**What it is**
A mobile cell that stands behind a folding machine's delivery. A collaborative robot arm takes each stack of folded sheets and lays it on a pallet.

**Who needs it**
Print finishers. Today one person lifts stacks all shift: dull, heavy work that limits the folder's speed.

**Output**
- 300 stacks an hour, piled on either side of the cell
- Stacks 148 to 190 mm wide, up to 225 mm long, 15 to 90 mm high, up to 5 kg
- Loose sheets must arrive square and unmarked
- Arm payload 10 kg besides its gripper, so other tools can follow

**What it must fit**
- Pallets 1200 x 800 x 144 mm, brought by pallet truck; piles up to 1400 mm above the floor
- Folder deliveries 800 to 900 mm high
- The folder's two-channel stop circuit, and its running and stack-coming contacts
- 230 V single phase, 1700 W; compressed air at 6 bar

**Size and moving**
- At most 2.7 x 1.05 m with the arm folded, without pallets
- At most 320 kg; two people roll it to another folder and set it level

**Safety**
- People work beside it, without a fence; touching the arm must stop it
- After an emergency stop, or loss of power or air, neither arm nor stack may fall
- No finger may reach a running nip
- A jam must be cleared without dismantling the cell

**Surroundings**
Dry print hall with paper dust. Arm sealed to IP54.

**Business**
- 100 cells a year
- A premium machine: reliability comes before price, but tooling must suit this volume

## Design

**What the brief asks in numbers**

1. 300 stacks an hour leaves 12 s for each. A 5 kg stack weighs 49 N. The arm must hold 10 kg plus a gripper, for which I allow 4 kg.

**Where the arm stands between two pallets**

2. *Hanging or standing arm.* A portal that hangs the arm over both pallets would have to span the cell and 800 mm on each side, with posts in the pallet trucks' way. It also couldn't roll to another folder. A six-axis arm on a pedestal needs only the strip between the pallets.

3. *One frame.* Pedestal and transport table share two 70 x 40 rails, so the pick position stays taught when the cell moves, as long as the table's height is kept. The cell is about 2.4 m long, and 0.91 m wide over the pallet stops.

4. *Reach.* The pallet guides' faces stand 370 mm from the centreline. The middle of a stack in the outermost corner is then about 1220 mm from axis 1. Links of 612.7 and 571.6 mm and a wrist of 119.9 mm give 1304 mm.

5. *Shoulder height.* The base sits at 750 mm, which puts the shoulder at 931 mm. With the gripper hanging down, the outermost corner is in reach while the wrist is within 469 mm of that height. That covers stacks whose undersides lie from about 95 to 1030 mm. A higher pedestal would soon lose the bottom layer. A lifting column would cover everything, but it adds an axis and mass at the top. The fixed column means a lower pile along the pallet's outer edge, so it must become a lifting one that can't sink without power. The smallest stacks' middles lie up to 1245 mm out, where undersides reach only about 965 mm; with 10 mm for the toes to rise clear of the pile, it needs 1400 + 10 - 965 = 445 mm of stroke, and 500 mm keeps the arm from being stretched straight. It has to fold into the 576 mm between the frame's underside and the arm's plate; whether it is stiff enough then must be checked.

6. *Standing upright.* Four screw feet stand 257 mm from the centreline. The weight holds 280 x 9.81 x 0.257 = 706 N m against about 317 N m from the stretched, loaded arm.

**Six joints from three sizes**

7. Every joint has a hollow strain wave reducer of 100:1, a frameless motor, a brake and two encoders. Cables run through the middle.

| Joints | Load | Rated / peak |
|---|---|---|
| Base, shoulder | about 317 N m at the shoulder, full reach | 216 / 330 N m |
| Elbow | about 148 N m | 108 / 150 N m |
| Wrists | 14 x 9.81 x 0.12 = 16 N m at wrist 1, gripper down | 48 / 56 N m |

The first two loads are estimates that include the arm's own weight. Payload and gripper alone give 14 x 9.81 x 1.3 = 179 N m at the shoulder.

8. *Links.* The upper arm is a 110 x 3 aluminium tube: 317,000 / 26,260 = 12 MPa. Stiffness, not strength, sets its size. End rings are bonded in, and a dowel clocks each one.

9. *Ports.* Each large port has 24 radial M4 screws on a 134 mm spigot. The tilting moment loads the worst one with 2 x 317 / (24 x 0.067) = 394 N, and this load travels round as the base turns.

10. *Brakes.* A spring lifts a pin into a six-toothed star on the rotor. The joint can turn at most 60 / 100 = 0.6° before it catches, 14 mm at full reach. The star slips at 4 N m on the large joints, 400 N m at the output, so an impact doesn't break the teeth. That is only 1.26 times the shoulder's load, so its slip torque must rise; how far has to be worked out with teeth and reducer.

**Holding loose sheets**

11. Suction would lift only the top signature, and squeezing from the sides would buckle a low stack. The gripper therefore puts four toes 21 mm under the stack and presses a pad on top, with a rubber facing over each toe.

12. The 16 mm pad cylinder gives 121 N at 6 bar. At a friction of 0.3 on two faces it holds 73 N, even with the stack on edge. A check valve keeps that force without air. The fingers' toggles stand 1 mm past centre, so they stay shut too.

13. The L-shaped fingers hang on a high pivot. They draw out sideways and dip only 7 mm, where a 33 mm toe hinged at its own level would swing down by its whole length.

**Bringing stacks to one place**

14. Three 50 mm flat belts carry the stack. At 115 rpm on 50 mm pulleys they run at 0.3 m/s and cover the 1068 mm between shafts in 3.6 s. Powered rollers would each need bearings and a drive, where three belts need two shafts.

15. At the pick station the toes need gaps, so the belts hand over to three narrow roller tracks. These fall 3° toward a stop comb. Tracks, comb, side guides and gripper are set by hand for each format.

16. The table's legs slide in folded channels in steps of 20 mm. The belts' top can stand from about 796 to 916 mm, and the screw feet trim the rest.

17. The middle board of the top lifts off four dowels to clear a jam. A tray guard and the belt bed close the belt nips. The guard's notches for the shafts alone would let a fingertip in: at the ends of the idler's travel their upper corners would open to about 12 mm and the lower ones, beside the nip, to about 10 mm, and at the driving shaft the upper corner beside the nip to about 9 mm. So an acetal shield, 56 x 35 x 3 mm, hangs on the shaft behind each notch and moves with it. A notch's edge lies at most 26 mm to the side of the shaft's middle, and the shield reaches 28 mm. The bed above keeps it from turning.

**Processes for 100 cells a year**

- Frame, table, cabinet and panel: laser-cut and folded sheet, and sawn tube and bar, welded and powder-coated. This needs no dedicated tools. The arm's seat is faced after welding, because welding pulls it out of flat.
- Joint housings and elbow bend: sand-cast A356, milled at their openings. Turning can't make a tee with a side port.
- Flanges, motor cans, carriers and link rings: turned 6061.
- Lids: moulded PC-ABS with draft, parted at the seam.
- Shaft shields: milled from acetal sheet.
- Gripper: mostly laser-cut plates, with milled clamps and ground rods.
- Bought: reducers, motors, bearings, force sensor, cylinders, belt drive, castors, controllers and safety relay.

**Power, air and signals**

- The arm's supply is limited to 48 V x 20 A = 960 W, and the logic supply gives 24 V x 20 A = 480 W. With 25 A for the arm, both at full output would draw 1680 W plus losses, which is over 1700 W.
- Cables pass under the deck and up the column. Inside the arm, 48 V and a bus run from board to board. Six air tubes run outside in a 28 mm conduit, where they can be replaced.
- A stop brakes the arm with its motors and vents the air. After 0.5 s two contactors cut the power and the brake pins rise.
- A 16-pin socket links both stop circuits. The folder feeds only while the cell reports ready.

**Order of assembly**

1. Weld the frame, machine the seat, coat; fit castors, feet and legs.
2. Fit the near table wall, then cabinet, shafts with their shields, tracks, bed and belts, then the far wall.
3. Add guides, bridge, stop, top boards and covers.
4. Build each joint as a module. Bolt on base and shoulder; add the outer arm, built on the bench with its gripper.
5. Lay the conduit, teach and test.

For service, each lid comes off with M3 screws, and a finger on the brake pin frees a propped joint.

**Check against the brief**

- 300 stacks an hour: to be tested at speeds that are safe beside people.
- Stack sizes: met for stacks at least 160 mm long, since the gripper has to stay behind the stop comb and its rear toes stand that far back; the settings take 144 to 210 mm wide, up to 250 long and 12 to 100 high. For the buyer: do shorter ones occur? They need a narrower gripper.
- 5 kg: held at rest, 73 N against 49 N at an assumed friction of 0.3; with the arm's acceleration, to be tested.
- Square, unmarked stacks: to be tested. The toes need almost 10 mm under the stack to open, so it drops the last bit.
- Pallets on both sides: guides and stops are there, 370 mm from the centreline. To reach the inner corners furthest from the table the base must swing about 140° each way; the conduit's length for that has still to be worked out.
- Pile of 1400 mm: **missed along the pallet's outer edge**. Reach at the top layer is about 990 to 1050 mm, depending on the stack's height, which is short of the whole outer row and, with thin or narrow stacks, of the next row's far end. The outermost corner stops at about 1.05 to 1.1 m, and about 65 mm lower with the smallest stacks.
- 10 kg besides the gripper: **missed as a lasting load at full reach**. Shoulder and elbow then lie over their rated torque, and the elbow has 2 N m left under its peak. A 5 kg stack takes off 64 and 34 N m, which still leaves both over their rating, so moves out there must be brief. The elbow needs the large joint, and the shoulder one rated above 317 N m plus the heavier elbow.
- Delivery height: met, but at 800 mm only 4 mm are left for levelling the cell upward; a floor further out needs a lower step in the legs. Folder signals: met, since two stop circuits of four wires and three contacts of two take 14 of the 16 pins.
- Size: met, 2.4 x 0.91 m. Mass: met as drawn, estimated at 280 kg; the column and joints may add 40 kg, which uses up the whole 320 kg, so it must be worked out again once they are chosen. Rolling and levelling by two people: to be tested.
- 230 V and 6 bar: met. 1700 W: met if the supplies are at least 85% efficient, since 960 + 480 = 1440 W leaves 260 W for losses; these must be measured, and the draw in normal work is to be tested. The arm's limit slows combined moves. The lifting column may run only while the arm stands still.
- Stop on contact and IP54: provided for, to be tested, except that the tool head isn't sealed yet. The 1 mm gap at its flange leads through the socket lead's 6 mm hole to the tool board, so this hole needs a cable bush. Holding after a stop or failure: provided for and to be tested, but **too weak at the shoulder's brake star**. The shoulder's motor has only 330 - 317 = 13 N m left to stop a falling arm at full reach, so the larger joint's peak torque must also be set by the 0.5 s stop. Finger safety: provided for, with shields behind the belt guard's notches, and to be tested with a test finger.
- Clearing a jam: met under the middle board, which leaves 275 mm open between its two rest bars. The belts run on for 680 mm under the fixed rear board; if a trial shows that a jam there is out of reach, that board must open too.
- Cost: not costed. Whether moulds suit the lids, 100 to 300 a year of each size, belongs in that sum.

Other trade-offs: the gripper's side frames need about 50 mm between neighbouring stacks. The joints have no hard stops; software protects the conduit. Four of the shoulder's radial screws need an angled key.

The model below lacks the higher slip torque, the lifting column, the larger joints and the tool head's bush. Its release waits for them.

design.py (build123d, millimetres) builds the pieces and their assembly, and ends with product, the parts list, where each made piece names the folder of its shop programs. Its other words: bodies: what moves as one, the first standing still; joins: how the copies of a body hold; joints: a tree, each at 0 in the pose drawn; loops: pins that close a linkage; couples: gears, screws, belts and cables; cables: drawn only; order: each copy with the way it comes from, and how far; show: about six seconds of the product at work; carries: the load of its use; yearly: how many are made in a year; spec: the ratings, loads, sizes and flows of such a product; drives: what moves each axis; tools: tool points with their payload. Part 1 of 6:

FILE: design.py
"""Mobile stacking cell for a folding machine's delivery: frame, transport table, six-axis arm and clamping gripper."""

from collections import defaultdict
from dataclasses import dataclass, replace
from functools import cache
from math import asin, atan2, cos, degrees, hypot, pi, radians, sin, sqrt, tan

from build123d import *


# ---------------------------------------------------------------- standard sizes
PITCH = {3: 0.5, 4: 0.7, 5: 0.8, 6: 1.0, 8: 1.25, 10: 1.5, 16: 2.0, 25: 1.5}  # M25 is the fine thread of glands
TAP_DRILL = {3: 2.5, 4: 3.3, 5: 4.2, 6: 5.0, 8: 6.8, 16: 14.0, 25: 23.5}
CLEARANCE = {3: 3.4, 4: 4.5, 5: 5.5, 6: 6.6, 8: 9.0, 10: 11.0, 16: 17.5}
CAP_HEAD = {3: 5.5, 4: 7.0, 5: 8.5, 6: 10.0, 8: 13.0}  # ISO 4762
COUNTERBORE = {4: 8, 5: 10}  # DIN 974
BUTTON_HEAD = {3: 5.7, 4: 7.6, 5: 9.5, 6: 10.5, 8: 14.0, 10: 17.5}  # ISO 7380
RIVET_NUT = {5: (7, 10, 1, 9.8, 5.5), 8: (11, 16, 1.5, 12.9, 8), "small": (11, 12.2, 0.5, 12.9, 8)}  # hole, head, its height, depth as set, length of thread
CLINCH_HOLE = 5.4  # for an M4 self-clinching nut
WASHER_D, WASHER_T = 18, 1.6  # ISO 7093 M6
PLAIN_WASHER = 6.4, 12, WASHER_T  # ISO 7089 M6
STUD_L, STUD_FOOT, LUG_T = 12, 1, 0.8  # M5 earth stud, ISO 13918, and its ring terminal
ELBOW_UP, ELBOW_REACH, ELBOW_D = 12, 18.5, 10.5  # push-in elbow M5 for tube 4
BRANCH_UP = 24  # second tube of a double elbow or a check valve
SUNK_HEAD = 2.24  # ISO 10642, times the thread
SUNK_BY = 0.2  # a countersunk head lies this far under the face
POINT = 0.3  # height of a drill's point, times its diameter
SLIP = 0.04  # play of a pilot or a bonded seat, off the shaft
SPIGOT_PLAY = 0.1  # of a spigot in its port
BEARING_PLAY = 0.025  # of a bearing seat, filled with retaining compound
TIGHT = 0.03  # of a press fit
LIGHT = 0.015  # of a thin bearing ring
STRETCH = 2  # a rubber band is so much smaller than its seat
RUNNING = 0.3  # play beside a laser-cut piece that moves
BOND = 0.2  # play of a stock tube that is bonded in
LEAD_IN = 0.5
EDGE_BREAK = 0.3  # where a hand meets a piece that isn't tumbled: blanks and tube ends are brushed, turned rims chamfered
RELIEF_EDGE = 8  # shorter edges of a tray lie inside its corners' bend reliefs
PIN_PLAY = 0.03  # of a hole or slot that slips over a dowel

# ---------------------------------------------------------------- base frame
RAIL_W, RAIL_H, RAIL_WALL, RAIL_R = 40, 70, 3, 6
FRAME_HALF, FRAME_TOP, FRAME_REAR, FRAME_FRONT = 225, 230, -2000, 125
FRAME_INNER, FRAME_LOW = FRAME_HALF - RAIL_W, FRAME_TOP - RAIL_H
DECK_T, DECK_DROP = 4, 40
PLINTH_REAR, PLINTH_TOP, PLINTH_T, PLINTH_R, END_T = -200, 370, 6, 10, 5
PENDANT_SOCKET, PENDANT_AT = (70, 36), (-130, 135)
COLUMN, COLUMN_WALL, COLUMN_R, MOUNT_Z = 200, 6, 15, 750
ARM_PLATE_T, ARM_PLATE_STOCK, ARM_SEAT_D = 14, 15, 120  # once it is welded on, it is faced outside this diameter, tapped and reamed
CONDUIT_D, GLAND_Z, GLAND_THREAD = 28, 687, 25
ARM_SOCKET = 4, 18, 48  # heights of its flange, its thread and the plug on it
CASTOR_X, CASTOR_Y, CASTOR_PLATE_L, CASTOR_PLATE_T = (-1945, 70), 178, 110, 10
WHEEL_D, WHEEL_W, WHEEL_TRAIL, CASTOR_TOP, CASTOR_BOLTS = 125, 37, 38, (100, 85, 3), (80, 60)
FOOT_X, FOOT_OUT, FOOT_M, FOOT_ROD, FOOT_PAD_H, FOOT_GRIP = (-1868, -50), 32, 16, 260, 24, 14
WELD_NUT = (24, 13)  # DIN 929
BRACKET_W, BRACKET_L, BRACKET_H, BRACKET_T, BRACKET_R, BRACKET_TOP = 80, 55, 38, 6, 8, 190
GUIDE_X, GUIDE_L, GUIDE_W, GUIDE_H, GUIDE_T, GUIDE_TOP = -225, 610, 137, 80, 4, 180
GUIDE_WINDOW, GUIDE_TAB, GUIDE_SCREW_UP = (436, 77), 26, 15
GUIDE_PAD, GUIDE_PAD_X, GUIDE_SCREW_PITCH = (80, 8, 22), 262, 52
STOP_TAB_L, STOP_TAB_H, STOP_TAB_T, STOP_TAB_HOLE = 110, 62, 5, (95, 31)

# ---------------------------------------------------------------- legs and table
LEG_X, LEG_W, LEG_TOP, LEG_T = (-1923, -722), 100, 525, 4  # outer faces of the two channels
LEG_ROWS, LEG_PITCH, LEG_HOLES, LEG_BOLT_Z = ((46, 311), (66, 301)), 20, 7, 331
POST_W, POST_D, POST_WALL, POST_R, POST_LOW, POST_TOP = 90, 30, 3, 6, 200, 760
POST_SCREW_Z, RUNG, THIN_BOX, RUNG_Z = (696, 736), 30, (2, 4), (217, 312)
POST_PLAY, SHIM_T, SHIM_X, SHIM_H = 1.5, 1, (-LEG_W, -30), 36  # a leg slides freely in its channel, and is shimmed where it is screwed fast
TYPE_PLATE, TYPE_PLATE_AT, TYPE_PLATE_INSET = (120, 62, 1), (-112, 462), 4
LEDGE, LEDGE_AT, LEDGE_SCREWS = (88, 22, 2), (6, 503), 52  # a small angle at the front channel's top
LEG_SPARE, RAIL_SPARE = ((-106, 260), (73, 260)), (113, 177)  # open holes
GAUGE_Z, GAUGE_D, GAUGE_THREAD, REGULATOR_Z = 618, 52, 10, (535, 565)
TABLE_REAR, TABLE_FRONT, TABLE_LOW, TABLE_STEP, TABLE_TOP = -2095, -425, 675, 965, 1033
SLOPE_X = (-840, -745)
INNER_HALF, SIDE_T, SIDE_LOW = FRAME_INNER - LEG_T, 4, 680
COVER_T, COVER_R, BOSS_D, BOSS_L, COVER_DEPTH = 1.5, 3, 14, 36, 41
COVER_Y = INNER_HALF + SIDE_T + BOSS_L + COVER_T
COVER_SCREW_X, COVER_SCREW_Z, END_SCREW_Y, END_SCREW_Z = (-1988, -1409, -873), 1021, 202, 818
POCKET_X, POCKET_L, POCKET_H, POCKET_DEPTH, NOTCH_X = -653, 190, 164, 62, (-700, -540)
TOP_SEAMS, TOP_GAP, TOP_W, TOP_T, TOP_SCREW = (-2135, -1340, -925, -835), 1, 476, 18, (4, 35)
TOP_PIN = 8, 16  # the middle board lifts off these dowels, to clear a jam
BAR, BAR_HOLE_Y, LUG_L = 20, 120, 30
TOP_BAR_X, BED_BAR_X, CABINET_BAR_X = (-1900, -1450, -1280, -985, -900), (-1750, -1200), (-1700, -960)
CABINET_SCREW_Y = (0, 120)
FRONT_BAR = (-442, 716)
ROD_D, TRACK_ROD, SPARE_ROD_Z, TRACK_SPAN, TRACK_FALL = 12, (-468, 748), 716, 410, 3
TRACK_Y, TRACK_W, TRACK_H, TRACK_OVER, ROLLER_D, ROLLER_PITCH = (55, 84, 126), 28, 22, (34, 18), 24, 30
PICK_Y, PICK_TRACKS = 22, (-13, 15, 55)  # the stacks' middle, and where the tracks are set for work: between the tines, and between the fingers
STACK_HALF = 89  # of the stack that gripper, pad and side guides are drawn set to
BLOCK_W, BLOCK_L, BLOCK_UP, BLOCK_DOWN = 25, 30, 16, 14
BRIDGE_L, BRIDGE_H, BRIDGE_T, BRIDGE_SCREW_X, BRIDGE_SCREW_DOWN = 110, 27, 2, (-40, 22), 18.5
GUARD_Y, GUARD_W, GUARD_L, GUARD_T, GUARD_EYE = (-40, 54), 20, 140, 6, 10
COMB_KNOB_X, COMB_KNOB_Y, COMB_SLOT, COMB_L, COMB_T, COMB_BALL_X = -445, (-43, 51), 60, 132, 6, -544
COMB_TINE_Y, COMB_TINE_W, COMB_TIP_Z = (-105, -35, 35, 105), 10, 788  # the tines dip 9 to 12 below the rollers' tops
COMB_R, COMB_DROP, COMB_BACK_Z = 10, 55, (892, 931)  # the carrier's bend and leg, and the plain strip over the tines
COMB_LIFT, COMB_CLAMP_Y, COMB_CLAMP_Z = 15, 70, 919  # the comb is lifted clear of the rollers while the tracks are moved
FENCE_X, FENCE_Z, FENCE_T, FENCE_PLAY = (-1400, -900), (816.5, 845.5), 2, 1  # low side guides, 1 over the belts and 1 beside the stack
FENCE_LIP, FENCE_STEP_X, FENCE_POST_X, FENCE_POST_Y = (52, 16), -1040, (-1320, -1080), 119  # the lip narrows beside the belts' drive; the posts stand so far from the stacks' middle
FUNNEL_L, FUNNEL_ANGLE, FENCE_RELIEF = 100, 15, 5  # their mouth takes a stack that comes 25 off the middle
PHOTOCELL_X, PHOTOCELL_Z, PHOTOCELL_SLOT, PHOTOCELL_AIM, PHOTOCELL_TILT = -520, 878, (-486, 88), 54, 51
INFEED_X = -1810
SHAFT_X, SHAFT_Z, SHAFT_D, SHAFT_L, SHAFT_FLAT, SHAFT_END = (-2020, -952), 789, 20, 356, 1.5, 32
PULLEY_D, PULLEY_W, HUB_D, HUB_W, BELT_Y, BELT_W, BELT_T = 50, 54, 35, 16, (PICK_Y - 72, PICK_Y, PICK_Y + 72), 50, 1.5
CROWN, CROWN_L = 0.3, 16  # keeps a flat belt on its pulley
BED_Y, BED_SCREW_Y, BED_T, BED_NOSE, BED_TAIL = (-106, 150), (-90, 130), 6, 20, 22  # it keeps 2 from pulleys and belts over the idler's whole travel
HUB_SIDES = -1, -1, 1  # the outer pulleys' hubs keep the shields at the guard's notches
PAN_Y, PAN_GAP, PAN_DROP, PAN_H, PAN_NOTCH = (-100, 143), 3.5, 34, 51, (24, 44)  # guard round pulleys and returning belts
SHIELD = 56, 35, 3  # behind each notch; at the ends of the idler's travel it still laps the edge by 2
UNIT_BOLTS, UNIT_T, UNIT_D, UNIT_H, UNIT_RING, UNIT_GRUB = 90, 12, 56, 25.5, (28.2, 2.3, 33.3), 28.6  # UCFL204
TENSION, BELT_STRETCH, GEARBOX_PCD = (-8, 6), 0.005, 64  # the idler's travel inward and outward
JACK_UP, JACK_BACK, JACK_L, JACK_HEAD, JACK_NUT = 18, 52, 50, (13, 5.3), (13, 4)  # M8 screws that push the idler's bearings
DUCT, DUCT_WALL, DUCT_Z, DUCT_Y = (30, 25, 130), 1.5, 815, 140  # for the panel's cables, round the stacks' way
SIDE_SPARE, BRIDGE_SLOT = ((-442, 802), (-464, 778), (-441, 903), (-436, 687), (-530, 820), (-744, 945)), (-488, 160, 66)  # open holes and slots

# ---------------------------------------------------------------- cabinet and operator panel
CABINET_X, CABINET_L, CABINET_FRONT, CABINET_BACK, CABINET_T = -1328, 955, -28, 178, 2
CABINET_SILL, CABINET_BROW, CABINET_VENTS = 250, 650, 18
DOOR_SCREW_X, DOOR_LAP = (-440, 0, 440), 18
FAN_AT, FAN, FAN_CUT, INLET_AT, SWITCH_Z = (-1311, 546), 148, 125, (-1765, 502), 590
CHASSIS_X, CHASSIS_Z, CHASSIS_L, CHASSIS_H, CHASSIS_D = -1300, 325, 800, 270, 20
CONTROLLER, CONTROLLER_AT, VALVES, VALVES_AT = (450, 150, 150), (140, -50), (130, 60, 70), (-280, -60)
DUMP_VALVE, DUMP_VALVE_AT = (40, 60, 70), (-150, -60)
DIN_L, DIN_AT, MODULE_H = 660, (0, 85), 90
MODULES = {"Earth terminals": (-294, 24, 50), "Circuit breaker": (-260, 36, 70), "Logic supply": (-202, 60, 110), "Machine controller": (-102, 120, 70), "Safety relay": (-24, 23, 110),
           "Belt drive": (20, 45, 100), "Branch fuses": (66, 36, 70), "First contactor": (112, 45, 90), "Second contactor": (160, 45, 90),
           "Brake chopper": (210, 45, 100)}  # place on the rail, width, depth
WAY_Y, WAY_LOW, WAY_HIGH, WAY_D = 75, 188, 600, 40  # cable ways
WAYS = (WAY_Y, WAY_LOW), (WAY_Y + 50, WAY_HIGH)
FOLDER_AT, SOCKET_NUT = (60, 625), (30, 4)  # socket for the folder's signals and stop circuit, in the cabinet's rear end
ENTRIES = {"low": {"earth": (3, 12, 3), "arm": (-9, 0, 9), "air": (6, -3, 14)}, "front": {"earth": (8, 8, 3), "motor": (-9, 0, 7), "photocell": (9, -3, 4), "air": (0, -10, 8)},
           "rear": {"earth": (0, 10, 3), "screen": (8, -2, 9), "stop": (-8, -2, 5), "lamp": (0, -11, 3), "infeed": (-9, 8, 4)}}  # cables through the cabinet's ends: y, z, diameter
PANEL_AT, PANEL_SWIVEL, PANEL_POST, PANEL_POST_L, PANEL_FOOT, PANEL_FOOT_T = (-2003, -10), 11, 50, 126, 84, 8
PANEL_W, PANEL_FACE, PANEL_LEAN, PANEL_LIP, PANEL_NOSE, PANEL_BACK, PANEL_T, PANEL_RETURN = 320, 260, 20, 62, -125, 35, 2, 22
PANEL_WAY, PANEL_PLATE_T, DOUBLER, DOUBLER_Y = 30, 4, (160, 88), -15
SCREEN_UP, BEZEL, GLASS, SCREEN_BODY = 157, (290, 182, 8), (262, 152), (266, 158, 32)
BUTTON_UP, STOP_X, BUTTON_X, BUTTON_HOLE, BUTTON_BLOCK = 38, -118, (-36, 0, 36), 22.3, (110, 40, 14)
LAMP_D, LAMP_H, LAMP_Z, LAMP_STEM, LAMP_SCREW_Z = 64, 118, 285, 26, (170, 200)
LAMP_TIERS, LIP_SCREW_X, LIP_SCREW_BACK = 3, 135, 16

# ---------------------------------------------------------------- arm
AXIS_2_UP, UPPER_ARM, FOREARM, WRIST_OFFSET, WRIST_2, WRIST_3 = 180.7, 612.7, 571.6, 174.2, 119.9, 116.6
POSE = {"base": 7.5, "shoulder": 25, "elbow": -31, "wrist 1": 8, "wrist 2": 7, "wrist 3": -2}
ZERO = {"base": 0, "shoulder": 90, "elbow": 180, "wrist 1": 90, "wrist 2": 90, "wrist 3": -90}  # from a port to the next, at the controller's zero
GAP = 1  # between a housing and the port that it turns on
RATIO = 100


@dataclass(frozen=True)
class Joint:
    """One size of joint. Heights count from the housing's output end toward the lid; the port looks along +y."""

    name: str
    od: float
    wall: float
    out: float  # output end to the port's axis
    port: float  # joint axis to the port's face
    slant: float  # of the lid's seam
    crown: float  # lid above the seam's highest point
    spigot: float
    grip: float  # spigot's length in the port
    band: float
    radial: tuple  # screws round the port: thread, length, count
    flange: tuple  # reducer: diameter, thickness, bolt circle, thread, length, count
    body: tuple  # reducer: diameter, seat's height, length past the seat
    output: tuple  # reducer: diameter, bolt circle, thread, length, count
    shaft: tuple  # reducer: bore, diameter, input collar, its bolt circle, thread, input end's height
    stator: tuple  # diameter, bore, stack, end windings' height, slots
    rotor_bore: float
    bearing: tuple  # behind the rotor: bore, diameter, width
    steady: tuple  # bearing between the rotor's carrier and the cable tube: bore, diameter, width
    can: float
    tube: tuple  # cable tube: diameter, wall
    way: float  # for the leads, through the can
    post_r: float
    post_angles: tuple
    lid_post: float

    @property
    def bore(self):  # room for the reducer's flange, and for the can's plate
        return self.flange[0] + 1

    @property
    def screws_back(self):  # from a port's face to its radial screws
        return self.band / 2

    @property
    def back(self):  # of the output flange, on the floor of its port
        return -GAP - self.grip - LEAD_IN

    @property
    def ring_top(self):  # of the ring that the reducer is screwed to
        return self.body[1] + 3 * self.flange[3] + 2

    @property
    def rotor_z(self):
        return self.shaft[5] + 0.5

    @property
    def stack_z(self):
        return self.rotor_z + MAGNET_OVER

    @property
    def ledge(self):
        return self.stack_z + self.stator[2] + self.stator[3] + 1.5

    @property
    def plate_top(self):
        return self.ledge + self.bearing[2] + BEARING_LIP

    @property
    def encoder_z(self):  # top of carrier, cable tube and both encoder tracks
        return self.plate_top + DISC_UP

    @property
    def board_z(self):
        return self.plate_top + BOARD_POST

    @property
    def board_r(self):
        return self.post_r + 4

    @property
    def tail(self):  # the rotor carrier's end, under star and encoder
        return self.bearing[0] - 3

    @property
    def pin_r(self):
        return self.bearing[0] / 2 + 8

    @property
    def seam_z(self):  # where the lid's seam crosses the axis
        return self.out + self.od / 2 + 1.5 - self.od / 2 * tan(radians(self.slant))

    @property
    def top(self):
        return self.out + self.od / 2 + 1.5 + self.crown

    @property
    def lid_seat(self):  # under the lid's screw heads
        return self.board_z + BOARD_T + self.lid_post + LID_BOSS


LARGE = Joint("Large", 150, 5, 87.5, 87.5, 14, 9, 134, 12, 11, (4, 16, 24), (142, 11, 132, 5, 20, 12), (115, 25, 32.5), (97, 72, 5, 14, 12),
              (36, 44, 54, 44, 4, 64.5), (115, 87, 25, 6.5, 24), 72, (60, 78, 10), (40, 52, 7), 123, (30, 1.5), 18, 63, (0, 60, 120, 180, 240, 300), 30)
MEDIUM = Joint("Medium", 120, 4.5, 64, 72, 11, 15, 106, 12, 11, (4, 12, 8), (112, 9, 102, 4, 16, 12), (90, 21, 27.5), (76, 57, 4, 12, 12),
               (29, 35, 42, 35.5, 3, 54.5), (85, 63, 23, 5.5, 18), 51, (50, 65, 7), (30, 42, 7), 92, (22, 1.5), 18, 47, (30, 150, 270), 15)
SMALL = Joint("Small", 90, 4, 61, WRIST_2 - 61 - GAP, 14, 7, 78, 9, 9, (3, 10, 6), (84, 8, 77.5, 3, 14, 12), (70, 19, 25.5), (62, 46, 4, 10, 8),
              (20, 26, 34, 25.5, 3, 50.5), (70, 51, 10, 5, 18), 42, (40, 52, 7), (20, 32, 7), 74, (16, 1), 12, 35, (30, 150, 270), 10)
BEND_LEG, BEND_R, BEND_WALL = 72, 61, 10
FOREARM_OFFSET = LARGE.port + GAP + LARGE.out - MEDIUM.out - GAP - BEND_LEG
SMALL_LONG = replace(SMALL, port=WRIST_OFFSET - FOREARM_OFFSET - SMALL.out - GAP)  # wrist 2 has a longer port
PORT_STEP, BAND_T, SHOULDER, SLIDE_RING_T, CROTCH_R, LID_R = 1, 2, 6, 0.8, 6, 9
MAGNET_OVER, AIR_GAP, STATOR_RIM, BEARING_LIP, LEDGE_T = 2, 0.6, 2, 1.5, 11
CAN_SCREW_ANGLES, BRAKE_ANGLE, READER_ANGLE, INPUT_SCREWS = (20, 160, 225, 315), 195, 135, 6
STAR_UP, STAR_T, STAR_TEETH, FRICTION_T, FRICTION_H, DISC_UP, READER_H = 3, 2, 6, 0.5, 3, 11, 3
RING_H, HUB_LIP, HUB_WALL, WAY_SLOT = 5, 2, 1.5, 6
CLOCK_PIN, CLOCK_SLOT, TUBE_GRUB, GRUB_ANGLE = (4, 8), 1, (4, 6), {12: 45, 8: 22.5}  # the set screw lies between so many output screws
BRAKE_D, BRAKE_PIN, BRAKE_STROKE, BRAKE_FOOT, BRAKE_SCREWS, BRAKE_H = 10, 4, 2.5, 4, (9, 8), 24
BRAKE_CATCH, BRAKE_GAP, BRAKE_COLLAR, BRAKE_BUTTON = 9, 0.4, (7, 14, 6), (6, 1.5)  # the pin's catch and its room round the star; collar: diameter, height, length
BOARD_POST, BOARD_T, LID_WALL, LID_BOSS, LID_DRAFT = 15, 1.6, 2.5, 3, 1
GASKET_T, GASKET_GAP, BUSH_L = 2, 1.4, 6  # the foam under a lid, free and squeezed by 30%
BASE_D, BASE_PCD, BASE_RIM, BASE_PAD, BASE_H = 190, 170, 10, 18, AXIS_2_UP - LARGE.out - GAP
BASE_NOTCH_R, BASE_NOTCH_FLANK, BASE_PIN, BASE_FLOOR = 8.5, 35, 8, 7
BASE_PIN_DEPTH, BASE_SLOT = 9, 3  # the second dowel stands in a slot that is so much longer
BASE_PORT_PLUG = 8, 13, 7  # blanking plug in the rim: shank, head, height above the plate
UPPER_TUBE, FORE_TUBE, TUBE_WALL, TUBE_LAP, LINK_PIN_BACK = 110, 85, 3, 25, 8
FLARES = {"shoulder": (LARGE, UPPER_TUBE, 34), "upper elbow": (MEDIUM, UPPER_TUBE, 16), "fore elbow": (MEDIUM, FORE_TUBE, 24), "wrist": (SMALL, FORE_TUBE, 14)}  # port, tube, length
UPPER_SPAN, FORE_SPAN = UPPER_ARM - LARGE.port - MEDIUM.port, FOREARM - BEND_LEG - SMALL.port  # from port to port
TOOL_L, TOOL_D, TOOL_FLOOR, TOOL_SOCKET_Z = WRIST_3 - SMALL.out - GAP, 90, 11, -36.5
SENSOR_D, SENSOR_H, SENSOR_PCD, SENSOR_LEAD = 50, 12, (36, 20), 12  # bolt circles of its fixed and its loaded side
SENSOR_PIN, SENSOR_PIN_R, SENSOR_PIN_ANGLES, SENSOR_PIN_IN, SENSOR_SLOT = (5, 10), 20, (90, 180), 5.5, 1  # a dowel in each face takes wrist 3's torque
TOOL_WEB, TOOL_BOARD_R, TOOL_POST_R, TOOL_POSTS, TOOL_POST_H, TOOL_WAY = -27, 32, 27.5, (0, 120, 240), 3, (-29, 6)
ISO_D, ISO_PCD, ISO_RECESS, ISO_PIN, ISO_H = 63, 50, 31.5, 6, 6.5  # ISO 9409-1-50-4-M6
STRAP_W, STRAP_T, UPPER_STRAPS, FORE_STRAPS = 20, 3, (120, 400), (67, 405)  # along each tube from its first port
UPPER_HOLD, FORE_HOLD, WRIST_HOLD, WRIST_HOLD_Z, WRIST_HOLD_ANGLE = 83, 72, 89, -21, -38
FORE_HOLD_LEAN = (-5, 0)

# ---------------------------------------------------------------- gripper: z along the tool's axis, y across
GRIP_W, GRIP_HALF, GRIP_L, CROSS_T, CHEEK_T = 170, 135, 256, 8, 6
WINDOW_W, WINDOW_Z, CHEEK_SLOT_X, CHEEK_SLOT_Z = 100, (23, 241), 68, (38, 190)
CLAMP_T, CLAMP_BACK, CLAMP_FOOT, CLAMP_X, CLAMP_LOBE, CLAMP_LOBE_Z, CLAMP_SCREW_X, CLAMP_SCREW_Y = 8, 16, 30, (12, 87), 12, 22, (22, 40), 111
WIDTH_SET = -17, 16  # each side frame slides so far on the cross plate: stacks from 144 to 210 wide, 5 clear of legs and hangers
TONGUE_HALF = 138
HANGER_T, HANGER_H, HANGER_Z, HANGER_SCREW_Z, PIVOT_Y, PIVOT_Z = 12, 25, (130, 229), (151, 184), 101, 182
FINGER_T, FINGER_LEG, FINGER_FOOT, FINGER_SOLE, FINGER_BOSS, FINGER_ROD = 10, 70, 33, 4, 7, (10, 8)  # the rods' middles and their ends
# Toggle: closed, each link stands across the ram's line and just past it, so that the load can't open the fingers, with air or without.
CRANK, LINK, LINK_T, LINK_W, PAST_CENTRE, FINGER_SWING = 33, 17, 5, 14, 1, 23
KNEE_ROD, KNEE_BUSH, KNEE_BLOCK = (8, 6), (10, 12, 14, 2), (12, 14)
RAM_BORE, RAM_STROKE, RAM_D, RAM_NOSE, RAM_TIP, RAM_PIVOT, RAM_PORTS = 16, 20, 20, (16, 17), 38, 80, (-6, -66)  # ISO 6432
RAM_Z, RAM_BAR_T, RAM_SCREW_Y = 134, 8, (110, 123)
PRESS_W, PRESS_L, PRESS_BORE, PRESS_STROKE, PRESS_HOLES, PRESS_PORT, YOKE_UP, YOKE_T, YOKE_PCD = 29, 125, 16, 90, 18, (8, (16, 119)), 1, 6, 14  # stacks from 12 to 100 high
RAM_WAIST, SWITCH, RAM_SWITCH_Z, PRESS_SWITCH_Z = 17.3, (4, 20), -24, 106
JUNCTION, JUNCTION_X, JUNCTION_SCREWS = (24, 26, 14), 67, (14, 16)
PAD, FACING, FACING_T = (120, 140, 4), (16, 20), 3
WING_Y, WING_T, WING_SCREW = (38, STACK_HALF), 4, (22, 61)  # the pad's wings are set with the side frames, so a facing stays over each toe
HOSE_HOLE, HOSE_WAY = (68, 54), 20


# ================================================================ features
X, Y, Z = Vector(1, 0, 0), Vector(0, 1, 0), Vector(0, 0, 1)
ON_FLOOR = (Align.CENTER, Align.CENTER, Align.MIN)


@dataclass(frozen=True)
class Holes:
    """Like holes: "plain", "tapped", "reamed", "sunk" for a countersunk screw or "wood" for a wood screw. Each spot is a mouth and the way in; d is the thread where a screw goes."""

    kind: str
    d: float
    depth: float
    spots: list
    blind: bool = False

    @property
    def drill(self):
        return TAP_DRILL[self.d] if self.kind == "tapped" else CLEARANCE[self.d] if self.head else self.d

    @property
    def drilled(self):  # depth of the drill's full diameter
        return self.depth + self.blind * (1.6 * PITCH[self.d] if self.kind == "tapped" else 0)

    @property
    def head(self):
        return {"sunk": SUNK_HEAD * self.d + 2 * SUNK_BY, "wood": 2 * self.d}.get(self.kind, 0)


@dataclass(frozen=True)
class PinSlot:
    """A milled slot for a dowel. It points at the z axis, so it clocks the piece and leaves the dowel's distance free."""

    width: float
    travel: float
    depth: float
    at: Vector
    way: Vector

    @property
    def along(self):
        return Vector(self.at.X, self.at.Y).normalized()


def spots(points, way):
    return [(Vector(p), way) for p in points]


def polar(r, angle, z=0):
    return Vector(r * cos(radians(angle)), r * sin(radians(angle)), z)


def evenly(count, first=0):
    return [first + 360 * k / count for k in range(count)]


def circle_of(pcd, angles, z, way):
    return [(polar(pcd / 2, a, z), way) for a in angles]


def grid(xs, ys, zs):
    return [Vector(x, y, z) for x in xs for y in ys for z in zs]


def both(size):
    return -size, size


def mouth(at, way):
    """The place of a screw that goes in at this mouth."""
    return Location(Plane(origin=at, z_dir=-way))


def drill(*patterns):
    """Cuts the holes out of the part that is being built."""
    for h in patterns:
        r = h.drill / 2
        side = [(h.head / 2, 0), (r, r - h.head / 2)] if h.head else [(h.d / 2, 0)]
        side += [(r if h.head else h.d / 2, -h.depth)]
        if h.drilled > h.depth:
            side += [(r, -h.depth), (r, -h.drilled)]
        tool = spun([(0, 0), *side, (0, -h.drilled - h.blind * POINT * h.drill)])
        with Locations(*[mouth(at, way) for at, way in h.spots]):
            add(tool, mode=Mode.SUBTRACT)


def cut_slot(slot):
    with BuildSketch(Plane(origin=slot.at, x_dir=slot.along, z_dir=slot.way)) as shape:
        SlotCenterToCenter(slot.travel, slot.width)
    extrude(shape.sketch, slot.depth, mode=Mode.SUBTRACT)


def outline(points, plane=Plane.XY):
    """A sketch of corners (u, v), or (u, v, radius) where they are rounded."""
    with BuildSketch(plane) as sketch:
        turn = sum(a[0] * b[1] - a[1] * b[0] for a, b in zip(points, [*points[1:], points[0]]))
        Polygon(*[p[:2] for p in (points if turn > 0 else points[::-1])], align=None)
        for u, v, r in (p for p in points if len(p) > 2):
            fillet(sketch.vertices().sort_by_distance((u, v, 0))[0], r)
    return sketch.sketch


def spun(profile):
    """A turned body from its half section (radius, z)."""
    with BuildPart() as body:
        revolve(outline(profile, Plane.XZ), Axis.Z)
    return body.part


def ring(inner, outer, low, high):
    return [(inner / 2, low), (outer / 2, low), (outer / 2, high), (inner / 2, high)]


def block(xs, ys, zs, mode=Mode.ADD):
    with Locations((min(xs), min(ys), min(zs))):
        Box(abs(xs[1] - xs[0]), abs(ys[1] - ys[0]), abs(zs[1] - zs[0]), align=Align.MIN, mode=mode)


def barrel(d, at, way, length, mode=Mode.ADD):
    with Locations(Plane(origin=at, z_dir=way)):
        Cylinder(d / 2, length, align=ON_FLOOR, mode=mode)


def left_of(a, b):
    return Z.cross(Vector(b) - Vector(a)).normalized()


def shifted(a, b, c, before, after):
    """The corner b, once the sides a-b and b-c have moved to their left."""
    m, n = left_of(a, b), left_of(b, c)
    turn = m.X * n.Y - m.Y * n.X
    return b[0] + (before * n.Y - after * m.Y) / turn, b[1] + (after * m.X - before * n.X) / turn


def folded(path, t, r, plane):
    """Section of a sheet that is folded along the path, with its thickness on the left and r inside each bend."""
    near, far = [path[0]], [tuple(Vector(path[0]) + left_of(*path[:2]) * t)[:2]]
    for a, b, c in zip(path, path[1:], path[2:]):
        leftward = left_of(a, b).cross(left_of(b, c)).Z > 0
        near.append((*b, r + t * leftward))
        far.append((*shifted(a, b, c, t, t), r + t * (not leftward)))
    return outline([*near, path[-1], tuple(Vector(path[-1]) + left_of(*path[-2:]) * t)[:2], *far[::-1]], plane)


def tray(corners, depth, t, r, bare=()):
    """A sheet on z = 0 with a flange folded up on each side but the bare ones. The corners run anticlockwise."""
    n, out = len(corners), r + t
    back = [0 if k in bare else out for k in range(n)]
    floor = [shifted(corners[k - 1], corners[k], corners[(k + 1) % n], back[k - 1], back[k]) for k in range(n)]
    with BuildPart() as part:
        extrude(outline(floor), t)
        for k in (k for k in range(n) if back[k]):
            a, b = Vector(floor[k]), Vector(floor[(k + 1) % n])
            side = Plane(origin=a, x_dir=(b - a).cross(Z) * -1, z_dir=b - a)
            extrude(folded([(-out, depth), (-out, 0), (t, 0)], t, r, side), (b - a).length)
            ears = [(r - 0.2 * t) * bool(back[i % n]) for i in (k - 1, k + 1)]  # they close the corners
            extrude(outline([(-out, out), (-r, out), (-r, depth), (-out, depth)], side.offset(-ears[0])), (b - a).length + sum(ears))
    return part.part


def break_edges(part, t, by, least=0):
    """Breaks the cut edges of the sheet or tube that is being built, on both faces of its wall t. Edges shorter than least are left."""
    if not by:
        return
    sides = defaultdict(list)
    for face in part.faces():
        for edge in face.edges():
            sides[edge].append(face.normal_at(edge @ 0.5))
    square = [edge for edge, normals in sides.items() if abs(normals[0].dot(normals[-1])) < 0.1]
    chamfer([edge for edge in square if abs(edge.length - t) > 0.01 and edge.length > least], by)


def box_tube(w, h, wall, r, length, plane):
    with BuildPart() as tube:
        with BuildSketch(plane):
            RectangleRounded(w, h, r)
            RectangleRounded(w - 2 * wall, h - 2 * wall, r - wall, mode=Mode.SUBTRACT)
        extrude(amount=length)
    return tube.part


def oblong(w, h):
    return [(-w / 2, -h / 2), (w / 2, -h / 2), (w / 2, h / 2), (-w / 2, h / 2)]


# ================================================================ standard parts
def hex_socket(d, top):
    with BuildSketch(Plane.XY.offset(top)) as key:
        RegularPolygon(0.3 * d, 6, major_radius=False)
    return key.sketch


def shank(d, length):
    return [(0, -length), (0.4 * d, -length), (d / 2, 0.1 * d - length)]


def make_cap_screw(d, length):
    with BuildPart() as screw:
        r = CAP_HEAD[d] / 2
        add(spun([*shank(d, length), (d / 2, 0), (r, 0), (r, 0.9 * d), (r - 0.1 * d, d), (0, d)]))
        extrude(hex_socket(1.3 * d, d), -0.55 * d, mode=Mode.SUBTRACT)
    return screw.part


def make_button_screw(d, length):
    with BuildPart() as screw:
        r = BUTTON_HEAD[d] / 2
        add(spun([*shank(d, length), (d / 2, 0), (r, 0), (r, 0.1 * d), (0.72 * r, 0.55 * d, 0.5 * d), (0, 0.55 * d)]))
        extrude(hex_socket(d, 0.55 * d), -0.35 * d, mode=Mode.SUBTRACT)
    return screw.part


def make_sunk_screw(d, length):
    with BuildPart() as screw:
        add(spun([*shank(d, length), (d / 2, (1 - SUNK_HEAD) * d / 2), (SUNK_HEAD * d / 2, 0), (0, 0)]))
        extrude(hex_socket(d, 0), -0.4 * d, mode=Mode.SUBTRACT)
    return screw.part


def make_wood_screw(d, length):
    with BuildPart() as screw:
        add(spun([(0, -length), (d / 2, 1.2 * d - length), (d / 2, -d / 2), (d, 0), (0, 0)]))
        extrude(hex_socket(d, 0), -0.4 * d, mode=Mode.SUBTRACT)
    return screw.part


def make_set_screw(d, length):
    with BuildPart() as screw:
        add(spun([*shank(d, length), (d / 2, 0), (0, 0)]))
        extrude(hex_socket(0.8 * d, 0), -0.4 * d, mode=Mode.SUBTRACT)
    return screw.part


def make_dowel(d, length):
    with BuildPart() as pin:
        Cylinder(d / 2, length, align=ON_FLOOR)
        chamfer(pin.edges().filter_by(GeomType.CIRCLE), 0.1 * d)
    return pin.part


def make_standoff(d, length, stud):
    with BuildPart() as post:
        with BuildSketch():
            RegularPolygon(CAP_HEAD[d] / 2, 6, major_radius=False)
        extrude(amount=length)
        barrel(d, (0, 0, 0), -Z, stud)
        barrel(d, (0, 0, length), -Z, 2.2 * d, Mode.SUBTRACT)
    return post.part


def make_nut(d, flats, height, collar=None):
    """The collar is a flange or the locking ring: diameter, from, to."""
    with BuildPart() as nut:
        with BuildSketch():
            RegularPolygon(flats / 2, 6, major_radius=False)
        extrude(amount=height)
        if collar:
            add(spun(ring(d, *collar)))
        Cylinder(d / 2, 4 * height, mode=Mode.SUBTRACT)
    return nut.part


def make_rivet_nut(d, kind=None):
    hole, head, high, deep, thread = RIVET_NUT[kind or d]
    return spun([(0.56 * d, high), (head / 2, high), (head / 2, 0), (hole / 2, 0), (hole / 2, -deep), (d / 2, -deep), (d / 2, thread - deep), (0.56 * d, thread - deep)])


def make_clinch_nut():
    return spun([(2, -0.9), (CLINCH_HOLE / 2, -0.9), (CLINCH_HOLE / 2, 0), (3.95, 0), (3.95, 2), (2, 2)])


def make_earth_stud():
    return spun([(0, 0), (3.25, 0), (3.25, STUD_FOOT), (2.5, STUD_FOOT), (2.5, STUD_L), (0, STUD_L)])


def make_earth_lug():
    with BuildPart() as lug:
        add(make_ring(5.3, 9.5, LUG_T))
        block((4, 8), both(1.7), (0, LUG_T))
        barrel(4.9, (7.3, 0, 2), X, 10.5)
    return lug.part


def make_grommet(d, wall):
    """For a hole of d in a wall that lies below z = 0."""
    r = d / 2
    return spun([(r - 2, -wall - 2), (r, -wall - 2), (r + 0.8, -wall), (r, -wall), (r, 0), (r + 3, 0), (r + 3, 2, 0.9), (r - 2, 2, 0.9)])


def make_cable_bush(d, length):
    """Of rubber, squeezed into a bore of d that lies below z = 0."""
    r = d / 2
    return spun([(r - 1, -length), (r + 0.15, -length), (r + 0.15, 0), (r + 0.9, 0), (r + 0.9, 0.8), (r - 1, 0.8)])


def make_air_elbow():
    with BuildPart() as elbow:
        with BuildSketch():
            RegularPolygon(4, 6, major_radius=False)
        extrude(amount=4)
        barrel(5, (0, 0, 0), -Z, 4)
        barrel(ELBOW_D - 0.5, (0, 0, 4), Z, ELBOW_UP + ELBOW_D / 2 - 4)
        barrel(ELBOW_D - 1, (0, 0, ELBOW_UP), X, ELBOW_REACH)
        barrel(4, (ELBOW_REACH, 0, ELBOW_UP), -X, 15, Mode.SUBTRACT)
    return elbow.part


def make_air_branch():
    """An elbow with a second tube over the first."""
    with BuildPart() as branch:
        add(make_air_elbow())
        barrel(ELBOW_D - 0.5, (0, 0, ELBOW_UP + ELBOW_D / 2), Z, BRANCH_UP - ELBOW_UP)
        barrel(ELBOW_D - 1, (0, 0, BRANCH_UP), X, ELBOW_REACH)
        barrel(4, (ELBOW_REACH, 0, BRANCH_UP), -X, 15, Mode.SUBTRACT)
    return branch.part


def make_check_valve():
    """The lower tube feeds it. It lets air back out only with pressure on the upper tube, or with its button pressed."""
    with BuildPart() as valve:
        add(make_air_branch())
        barrel(5, (0, 0, BRANCH_UP + ELBOW_D / 2), Z, 3)
    return valve.part


def make_ring(inner, outer, height):
    with BuildPart() as part:
        with BuildSketch():
            Circle(outer / 2)
            Circle(inner / 2, mode=Mode.SUBTRACT)
        extrude(amount=height)
    return part.part


# ================================================================ joints
def port_place(j):
    """The middle of a housing's port, z outward."""
    return Pos(0, j.port, j.out) * Rot(-90, 0, 0)


def seam_plane(j):
    return Plane(origin=(0, 0, j.seam_z), x_dir=X, z_dir=(0, -sin(radians(j.slant)), cos(radians(j.slant))))


def lid_plane(j):
    return seam_plane(j).offset(GASKET_GAP)


def radial_spots(j, d, z, place=Location()):
    count = j.radial[2]
    angles = evenly(count, 180 / count * (count % 4 == 0))
    return [((place * Pos(polar(d / 2, a, z))).position, direction(place, -polar(1, a))) for a in angles]


def direction(place, way):
    return (place * Pos(way)).position - place.position


def collar_d(j):
    return j.od - 2 * BAND_T


def collar_holes(j, place=Location()):
    """The screws that hold a spigot; the sealing band hides them."""
    return Holes("sunk", j.radial[0], (collar_d(j) - j.spigot) / 2 + 0.5, radial_spots(j, collar_d(j), -j.screws_back, place))


def spigot_holes(j, face):
    m, length, _ = j.radial
    return Holes("tapped", m, length - (collar_d(j) - j.spigot) / 2 + 2 * PITCH[m], radial_spots(j, j.spigot - SPIGOT_PLAY, face - j.screws_back), True)


def socket_side(j):
    """A port's bore, from its floor out to its face on z = 0."""
    r = j.spigot / 2
    return [(r, -j.grip - LEAD_IN), (r, -LEAD_IN), (r + LEAD_IN, 0)]


def cut_socket(j, place):
    with Locations(place):
        add(spun([(0, -j.grip - LEAD_IN), *socket_side(j), (0, 0)]), mode=Mode.SUBTRACT)
        add(spun(ring(collar_d(j), j.od + 2 * CROTCH_R, -j.band, 0)), mode=Mode.SUBTRACT)


def can_screw_pcd(j):
    return (j.can + j.flange[0]) / 2


def housing_holes(j):
    _, thick, pcd, m, length, count = j.flange
    return [Holes("tapped", m, length - thick + 1.5 * PITCH[m], circle_of(pcd, evenly(count, 180 / count), j.body[1], Z), True),
            Holes("tapped", 3, LEDGE_T, circle_of(can_screw_pcd(j), CAN_SCREW_ANGLES, j.ledge, -Z))]


def housing_tee(j, beyond=20):
    """Barrel and port with the blend between them, carried on past their ends."""
    with BuildPart() as tee:
        barrel(j.od, (0, 0, -beyond), Z, j.top + 2 * beyond)
        barrel(j.od - 2 * PORT_STEP, (0, 0, j.out), Y, j.port + beyond)
        fillet([edge for edge in tee.edges() if edge.geom_type not in (GeomType.LINE, GeomType.CIRCLE)], CROTCH_R)
    return tee.part


def housing_skin(j):
    with BuildPart() as skin:
        add(housing_tee(j))
        for end in (seam_plane(j), Plane(port_place(j)), Plane.XY.reverse()):
            split(bisect_by=end, keep=Keep.BOTTOM)
    return skin.part


def housing_room(j, stock=0, beyond=0):
    """The hollow, less the stock on its machined faces; beyond carries it on past the barrel's two ends."""
    bore, pilot, cavity, can = j.bore / 2 - stock, j.body[0] / 2 - stock, j.od / 2 - j.wall, j.can / 2 - stock
    seat, ledge, under = j.body[1] - stock, j.ledge + stock, j.ledge - LEDGE_T
    cast = [stock] if stock else []
    with BuildPart() as crotch:  # cored out where port and barrel meet
        barrel(2 * (cavity - PORT_STEP) - 1, (0, j.od / 8, j.out), Y, j.port - j.grip - SHOULDER - 2 - j.od / 8)
        block(both(j.od), both(j.od), (0, j.ring_top + 3.5), Mode.SUBTRACT)
        block(both(j.od), (0, j.od / 4 + 2), (under - 3.5, j.top), Mode.SUBTRACT)  # the ledge stays where the can's screws are
    with BuildPart() as room:
        add(spun([(0, -beyond), (bore, -beyond), (bore, seat, *cast), (pilot, seat), (pilot, j.ring_top), (cavity, j.ring_top, 3), (cavity, under, 3),
                  (can, under), (can, ledge), (bore, ledge, *cast), (bore, j.top + beyond), (0, j.top + beyond)]))
        with BuildSketch(Plane.XZ.offset(-j.od / 4)):  # throat of the port
            with Locations((0, j.out)):
                Circle(j.spigot / 2 - SHOULDER)
            Rectangle(j.od, 2 * (j.ring_top + 1), mode=Mode.SUBTRACT)
        extrude(amount=j.od / 4 - j.port)
        add(crotch.part)
    return room.part


@cache
def make_housing(j):
    with BuildPart() as housing:
        add(housing_skin(j))
        add(housing_room(j), mode=Mode.SUBTRACT)
        cut_socket(j, port_place(j))
        drill(*housing_holes(j), collar_holes(j, port_place(j)))
    return housing.part


def lid_cap(j, less):
    """The lid's dome, so much smaller all round; its wall has draft."""
    dome, r = j.od / 60, lambda z: j.od / 2 - less - (z - j.seam_z) * tan(radians(LID_DRAFT))
    low, rim = j.ledge - 10, j.top - dome - less
    with BuildPart() as cap:
        with BuildSketch(Plane.XZ) as half:
            with BuildLine():
                Polyline((0, j.top - less), (0, low), (r(low), low), (r(rim), rim))
                TangentArc((0, j.top - less), (r(rim), rim), tangent=(1, 0))
            make_face()
            fillet(half.vertices().sort_by_distance((r(rim), rim, 0))[0], min(j.crown, LID_R) - less)
        revolve(axis=Axis.Z)
    return cap.part


def over_posts(j, d, low, high):
    """A cone with draft over each post."""
    return [Pos(polar(j.post_r, a)) * spun([(0, low), (d / 2, low), (d / 2 + (high - low) * tan(radians(LID_DRAFT)), high), (0, high)]) for a in j.post_angles]


def lid_bosses(j):
    return over_posts(j, 11, j.lid_seat - LID_BOSS, j.top - j.od / 60 - 1.2)


def lid_pockets(j):
    return over_posts(j, 7.2, j.lid_seat, j.top + 1)


def lid_bead(j):
    with BuildPart() as bead:
        add(lid_cap(j, -1))
        split(bisect_by=lid_plane(j).offset(LID_WALL), keep=Keep.BOTTOM)
    return bead.part


def lid_ribs(j):
    """Their feet centre the lid in the housing."""
    pilot = j.bore / 2 - 0.3
    with BuildPart() as rim:
        add(spun(ring(2 * pilot, j.od + 10, 0, j.top)))
        split(bisect_by=lid_plane(j), keep=Keep.BOTTOM)
    with BuildPart() as ribs:
        with BuildSketch(Plane.XY.offset(j.top)):
            with PolarLocations(pilot + 2, 4, 45):
                Rectangle(9, 1.9)
        extrude(amount=j.ledge - j.top, taper=0.6 * LID_DRAFT)
        add(lid_cap(j, 1), mode=Mode.INTERSECT)
        split(bisect_by=seam_plane(j).offset(-LID_WALL), keep=Keep.TOP)
        add(rim.part, mode=Mode.SUBTRACT)
    return ribs.part


def make_lid(j):
    with BuildPart() as lid:
        add([lid_cap(j, 0), lid_bead(j)])
        add(lid_cap(j, LID_WALL), mode=Mode.SUBTRACT)
        split(bisect_by=lid_plane(j), keep=Keep.TOP)
        add([lid_ribs(j), *lid_bosses(j)])
        add(lid_pockets(j), mode=Mode.SUBTRACT)
        drill(lid_holes(j))
    return lid.part


def make_lid_gasket(j):
    longer = j.od * (1 / cos(radians(j.slant)) - 1)  # the seam cuts the barrel at a slant
    with BuildPart() as gasket:
        with BuildSketch():
            SlotCenterToCenter(longer, j.od, rotation=90)
            SlotCenterToCenter(longer, j.bore, rotation=90, mode=Mode.SUBTRACT)
        extrude(amount=GASKET_T)
    return gasket.part


def lid_holes(j):
    return Holes("plain", CLEARANCE[3], LID_BOSS, circle_of(2 * j.post_r, j.post_angles, j.lid_seat, -Z))


def reducer_holes(j):
    _, thick, pcd, m, _, count = j.flange
    return Holes("plain", CLEARANCE[m], thick, circle_of(pcd, evenly(count, 180 / count), j.body[1] - thick, Z))


def output_threads(j):
    _, pcd, m, _, count = j.output
    return Holes("tapped", m, 2.2 * m, circle_of(pcd, evenly(count), 0, Z))


def output_pin(j):
    """The dowel that clocks the flange slips into the reducer with retaining compound, so no press loads the output bearing."""
    d, length = CLOCK_PIN
    return Holes("reamed", d + PIN_PLAY, length / 2, circle_of(j.output[1], [2.5 * 360 / j.output[4]], 0, Z), True)


def output_slot(j):
    """The pilot alone centres the flange: the dowel stands in a slot."""
    pin = output_pin(j)
    return PinSlot(pin.d, CLOCK_SLOT, pin.depth + 1, pin.spots[0][0], -Z)


def input_threads(j):
    return Holes("tapped", j.shaft[4], 6, circle_of(j.shaft[3], evenly(INPUT_SCREWS), j.shaft[5], -Z))


def make_reducer_case(j):
    (flange, thick, *_), (body, seat, depth) = j.flange, j.body
    r, out, hole = (body - SLIP) / 2, j.output[0] / 2 + 0.45, j.shaft[1] / 2 + 0.45
    with BuildPart() as case:
        add(spun([(out, 1), (r, 1), (r, seat - thick), (flange / 2, seat - thick), (flange / 2, seat), (r, seat), (r, seat + depth - 0.8),
                  (r - 0.8, seat + depth), (hole, seat + depth), (hole, seat - 2), (out, seat - 2)]))
        drill(reducer_holes(j))
    return case.part


def output_pilot(j):
    return j.shaft[1] + 5

def make_reducer_output(j):
    r, hole, pilot, top = j.output[0] / 2, j.shaft[1] / 2 + 0.45, output_pilot(j) / 2, j.body[1] - 2.3
    with BuildPart() as output:
        add(spun([(pilot, 0), (r, 0), (r, top), (hole, top), (hole, 3), (pilot, 3)]))
        drill(output_threads(j), output_pin(j))
    return output.part


def make_wave_generator(j):
    bore, shaft, collar, _, _, end = j.shaft
    neck = j.body[1] + j.body[2] + 0.4
    with BuildPart() as generator:
        add(spun([(bore / 2, 3.5), (shaft / 2, 3.5), (shaft / 2, neck), ((collar - SLIP) / 2, neck), ((collar - SLIP) / 2, end), (bore / 2, end)]))
        drill(input_threads(j))
    return generator.part


def flange_web(j):
    return j.output[3] - 1.5 * j.output[2]


def output_flange_profile(j):
    r, pilot, seat, way = (j.spigot - SPIGOT_PLAY) / 2, (output_pilot(j) - SLIP) / 2, (j.tube[0] + BOND) / 2, tube_bore(j) / 2
    return [(way, j.back), (r - LEAD_IN, j.back), (r, j.back + LEAD_IN), (r, 0), (pilot, 0), (pilot, 2), (pilot - LEAD_IN, 2.5),
            (seat + LEAD_IN, 2.5), (seat, 2), (seat, j.back + 1), (way, j.back + 1)]


def grub_spot(j, r):
    return circle_of(2 * r, [GRUB_ANGLE[j.output[4]]], -GAP - j.grip / 2, -polar(1, GRUB_ANGLE[j.output[4]]))


def output_flange_holes(j):
    """Screws to the reducer and their counterbores, the port's screws, and the cable tube's set screw with the way to it."""
    _, pcd, m, _, count = j.output
    grub, length = TUBE_GRUB
    rim, thread = j.spigot / 2, j.tube[0] / 2 + length + 1
    return [Holes("plain", CLEARANCE[m], flange_web(j), circle_of(pcd, evenly(count), -flange_web(j), Z)),
            Holes("plain", COUNTERBORE[m], -j.back - flange_web(j), circle_of(pcd, evenly(count), j.back, Z)),
            spigot_holes(j, -GAP),
            Holes("plain", CLEARANCE[grub], rim - thread, grub_spot(j, rim), True), Holes("tapped", grub, length + 1.5, grub_spot(j, thread))]


def make_output_flange(j):
    with BuildPart() as flange:
        add(spun(output_flange_profile(j)))
        drill(*output_flange_holes(j))
        cut_slot(output_slot(j))
    return flange.part


def tube_bore(j):
    return j.tube[0] - 2 * j.tube[1]


def cable_tube_length(j):
    return j.encoder_z - j.back - 1


def make_cable_tube(j):
    return make_ring(tube_bore(j), j.tube[0], cable_tube_length(j))


def steady_z(j):
    return j.encoder_z - RING_H - 1 - j.steady[2]


def ring_seat(j):
    return j.tube[0] + 2 * HUB_WALL


def encoder_hub_profile(j):
    """Bearing journal and encoder seat are turned in one chucking, so the ring runs true whatever the tube does."""
    bore, journal, seat = (j.tube[0] + BOND) / 2, (j.steady[0] - BEARING_PLAY) / 2, (ring_seat(j) - SLIP) / 2
    low, shoulder, top = steady_z(j), j.encoder_z - RING_H, j.encoder_z
    return [(bore + 0.3, low - HUB_LIP), (journal + 1.5, low - HUB_LIP), (journal + 1.5, low), (journal, low), (journal, shoulder - 0.3), (journal - 0.3, shoulder),
            (seat, shoulder), (seat, top - 0.3), (seat - 0.3, top), (bore, top), (bore, low - HUB_LIP + 0.3)]


def make_encoder_hub(j):
    return spun(encoder_hub_profile(j))


def carrier_web(j):
    return 10 - 1.5 * j.shaft[4] + 0.5


def carrier_profile(j):
    bore, _, collar, *_, end = j.shaft
    inside, seat, journal, tail = (j.steady[1] - LIGHT) / 2, (j.rotor_bore - SLIP) / 2, (j.bearing[0] - BEARING_PLAY) / 2, j.tail / 2
    low, star, top = end - 3, j.plate_top + STAR_UP, j.encoder_z
    rotor_top = j.rotor_z + j.stator[2] + 2 * MAGNET_OVER
    return [(collar / 2 + LEAD_IN, low), (seat + 2, low), (seat + 2, j.rotor_z), (seat, j.rotor_z), (seat, rotor_top), (journal, rotor_top), (journal, star - LEAD_IN), (journal - LEAD_IN, star),
            (tail, star), (tail, top - LEAD_IN), (tail - LEAD_IN, top), (inside + LEAD_IN, top), (inside, top - LEAD_IN), (inside, end + carrier_web(j)), (bore / 2, end + carrier_web(j)),
            (bore / 2, end), (collar / 2, end), (collar / 2, low + LEAD_IN)]


def carrier_holes(j):
    return Holes("plain", CLEARANCE[j.shaft[4]], carrier_web(j), circle_of(j.shaft[3], evenly(INPUT_SCREWS), j.shaft[5] + carrier_web(j), -Z))


def make_rotor_carrier(j):
    with BuildPart() as carrier:
        add(spun(carrier_profile(j)))
        drill(carrier_holes(j))
    return carrier.part


def make_rotor(j):
    r, length = j.stator[1] / 2 - AIR_GAP, j.stator[2] + 2 * MAGNET_OVER
    with BuildPart() as rotor:
        with BuildSketch(Plane.XY.offset(j.rotor_z)):
            Circle(r)
            Circle(j.rotor_bore / 2, mode=Mode.SUBTRACT)
            with PolarLocations(r, j.stator[4] + 2):
                Rectangle(4, 0.6, mode=Mode.SUBTRACT)  # between the magnets
        extrude(amount=length)
    return rotor.part


def stator_slots(j):
    od, bore, _, _, slots = j.stator
    inner, outer = bore / 2 + 2, od / 2 - STATOR_RIM - 1.5
    with BuildSketch(Plane.XY.offset(j.stack_z)) as sketch:
        with PolarLocations((inner + outer) / 2, slots):
            Rectangle(outer - inner, 4)
    return sketch.sketch


def make_stator(j):
    with BuildPart() as stack:
        with BuildSketch(Plane.XY.offset(j.stack_z)):
            Circle((j.stator[0] - SLIP) / 2)
            Circle(j.stator[1] / 2, mode=Mode.SUBTRACT)
            with PolarLocations(j.stator[1] / 2, j.stator[4]):
                Rectangle(2.4, 1.2, mode=Mode.SUBTRACT)  # slot mouths
        extrude(amount=j.stator[2])
        extrude(stator_slots(j), j.stator[2], mode=Mode.SUBTRACT)
    return stack.part


def make_windings(j):
    od, bore, stack, tall, _ = j.stator
    inner, outer = bore / 2 + 1.5, od / 2 - STATOR_RIM - 1
    with BuildPart() as windings:
        extrude(stator_slots(j), stack)
        for z, way in ((j.stack_z, -1), (j.stack_z + stack, 1)):
            add(spun([(inner, z), (outer, z), (outer, z + way * tall, 2), (inner, z + way * tall, 2)]))
    return windings.part


def can_profile(j):
    seat, room, race, r = j.stator[0] / 2, j.stator[0] / 2 - STATOR_RIM, (j.bearing[1] + BEARING_PLAY) / 2, (j.can - SLIP) / 2
    low, shoulder, floor = j.stack_z, j.stack_z + j.stator[2], j.ledge + j.bearing[2]
    return [(seat + LEAD_IN, low), (r - LEAD_IN, low), (r, low + LEAD_IN), (r, j.ledge), (j.flange[0] / 2, j.ledge), (j.flange[0] / 2, j.plate_top), (race - 2, j.plate_top),
            (race - 2, floor), (race, floor), (race, j.ledge + LEAD_IN), (race + LEAD_IN, j.ledge), (room, j.ledge), (room, shoulder), (seat, shoulder), (seat, low + LEAD_IN)]


def brake_place(j):
    return Rot(0, 0, BRAKE_ANGLE) * Pos(j.pin_r, 0, j.plate_top)


def brake_holes():
    return Holes("plain", CLEARANCE[3], BRAKE_FOOT, spots(grid([BRAKE_SCREWS[0]], both(BRAKE_SCREWS[1]), [BRAKE_FOOT]), -Z))


def can_holes(j):
    feet = [((brake_place(j) * Pos(at.X, at.Y)).position, way) for at, way in brake_holes().spots]
    return [Holes("plain", CLEARANCE[3], j.plate_top - j.ledge, circle_of(can_screw_pcd(j), CAN_SCREW_ANGLES, j.plate_top, -Z)),
            Holes("tapped", 3, 5.8, circle_of(2 * j.post_r, j.post_angles, j.plate_top, -Z) + feet, True)]


def can_way(j):
    """Where the motor leads and the harness come up through the can: distance from the axis, diameter, depth. A slot to the rim lets them in with their plugs on."""
    return j.flange[0] / 2 - 2 - j.way / 2, j.way, j.plate_top - j.ledge + 5


def make_way_bush(j):
    return make_cable_bush(can_way(j)[1], j.plate_top - j.ledge)


def can_notches(j):
    """Screw holes that would leave only a skin are open to the rim."""
    return CAN_SCREW_ANGLES if j.flange[0] - can_screw_pcd(j) < 2 * CLEARANCE[3] else ()


def make_motor_can(j):
    with BuildPart() as can:
        add(spun(can_profile(j)))
        drill(*can_holes(j))
        y, d, depth = can_way(j)
        barrel(d, (0, y, j.plate_top), -Z, depth, Mode.SUBTRACT)
        block(both(WAY_SLOT / 2), (y, j.od), (j.ledge, j.plate_top), Mode.SUBTRACT)
        for angle in can_notches(j):
            with Locations(Rot(0, 0, angle) * Pos(j.flange[0] / 2, 0, j.ledge)):
                Box(j.flange[0] - can_screw_pcd(j), 3, j.top, align=ON_FLOOR, mode=Mode.SUBTRACT)
    return can.part


def make_bearing_ring(size, outer):
    bore, od, width = size
    third = (od - bore) / 3
    return make_ring(bore + 2 * third + 0.2, od, width) if outer else make_ring(bore, bore + 2 * third, width)


def star_bore(j):
    return j.tail + 2 * FRICTION_T - TIGHT


def make_brake_star(j):
    """Its teeth pass beside the brake pin's shank, and strike the catch."""
    root, tip = j.pin_r - BRAKE_CATCH / 2 - BRAKE_GAP, j.pin_r - BRAKE_PIN / 2 - BRAKE_GAP
    with BuildPart() as star:
        with BuildSketch():
            Circle(root)
            with PolarLocations(tip - 2, STAR_TEETH, BRAKE_ANGLE + 180 / STAR_TEETH):
                RectangleRounded(4, 5, 0.6)
            Circle(star_bore(j) / 2, mode=Mode.SUBTRACT)
        extrude(amount=STAR_T)
    return star.part


def make_code_disc(j):
    r, low = (j.tail + SLIP) / 2, STAR_UP + FRICTION_H
    with BuildPart() as disc:
        add(spun([(r, low), (r + 2, low), (r + 2, DISC_UP - 1), (r + 3.5, DISC_UP - 1), (r + 3.5, DISC_UP), (r, DISC_UP)]))
    return disc.part


def make_friction_ring(j):
    """Bonded to the carrier with its waves outward; when the pin strikes the star, the star's hardened bore slips on them."""
    return make_ring(j.tail + SLIP, j.tail + 2 * FRICTION_T, FRICTION_H)


def make_encoder_ring(j):
    return make_ring(ring_seat(j), j.tube[0] + 12, RING_H)


def make_slide_ring(j):
    return make_ring(j.spigot + 0.4, j.od - 1, SLIDE_RING_T)


def make_band(j):
    return make_ring(collar_d(j) - STRETCH, j.od, j.band)


def reader_radii(j):
    """Output encoder, motor encoder."""
    return j.tube[0] / 2 + 3, j.tail / 2 + 2


def make_reader():
    with BuildPart() as head:
        block(both(3), both(4), (-READER_H, 0))
    return head.part
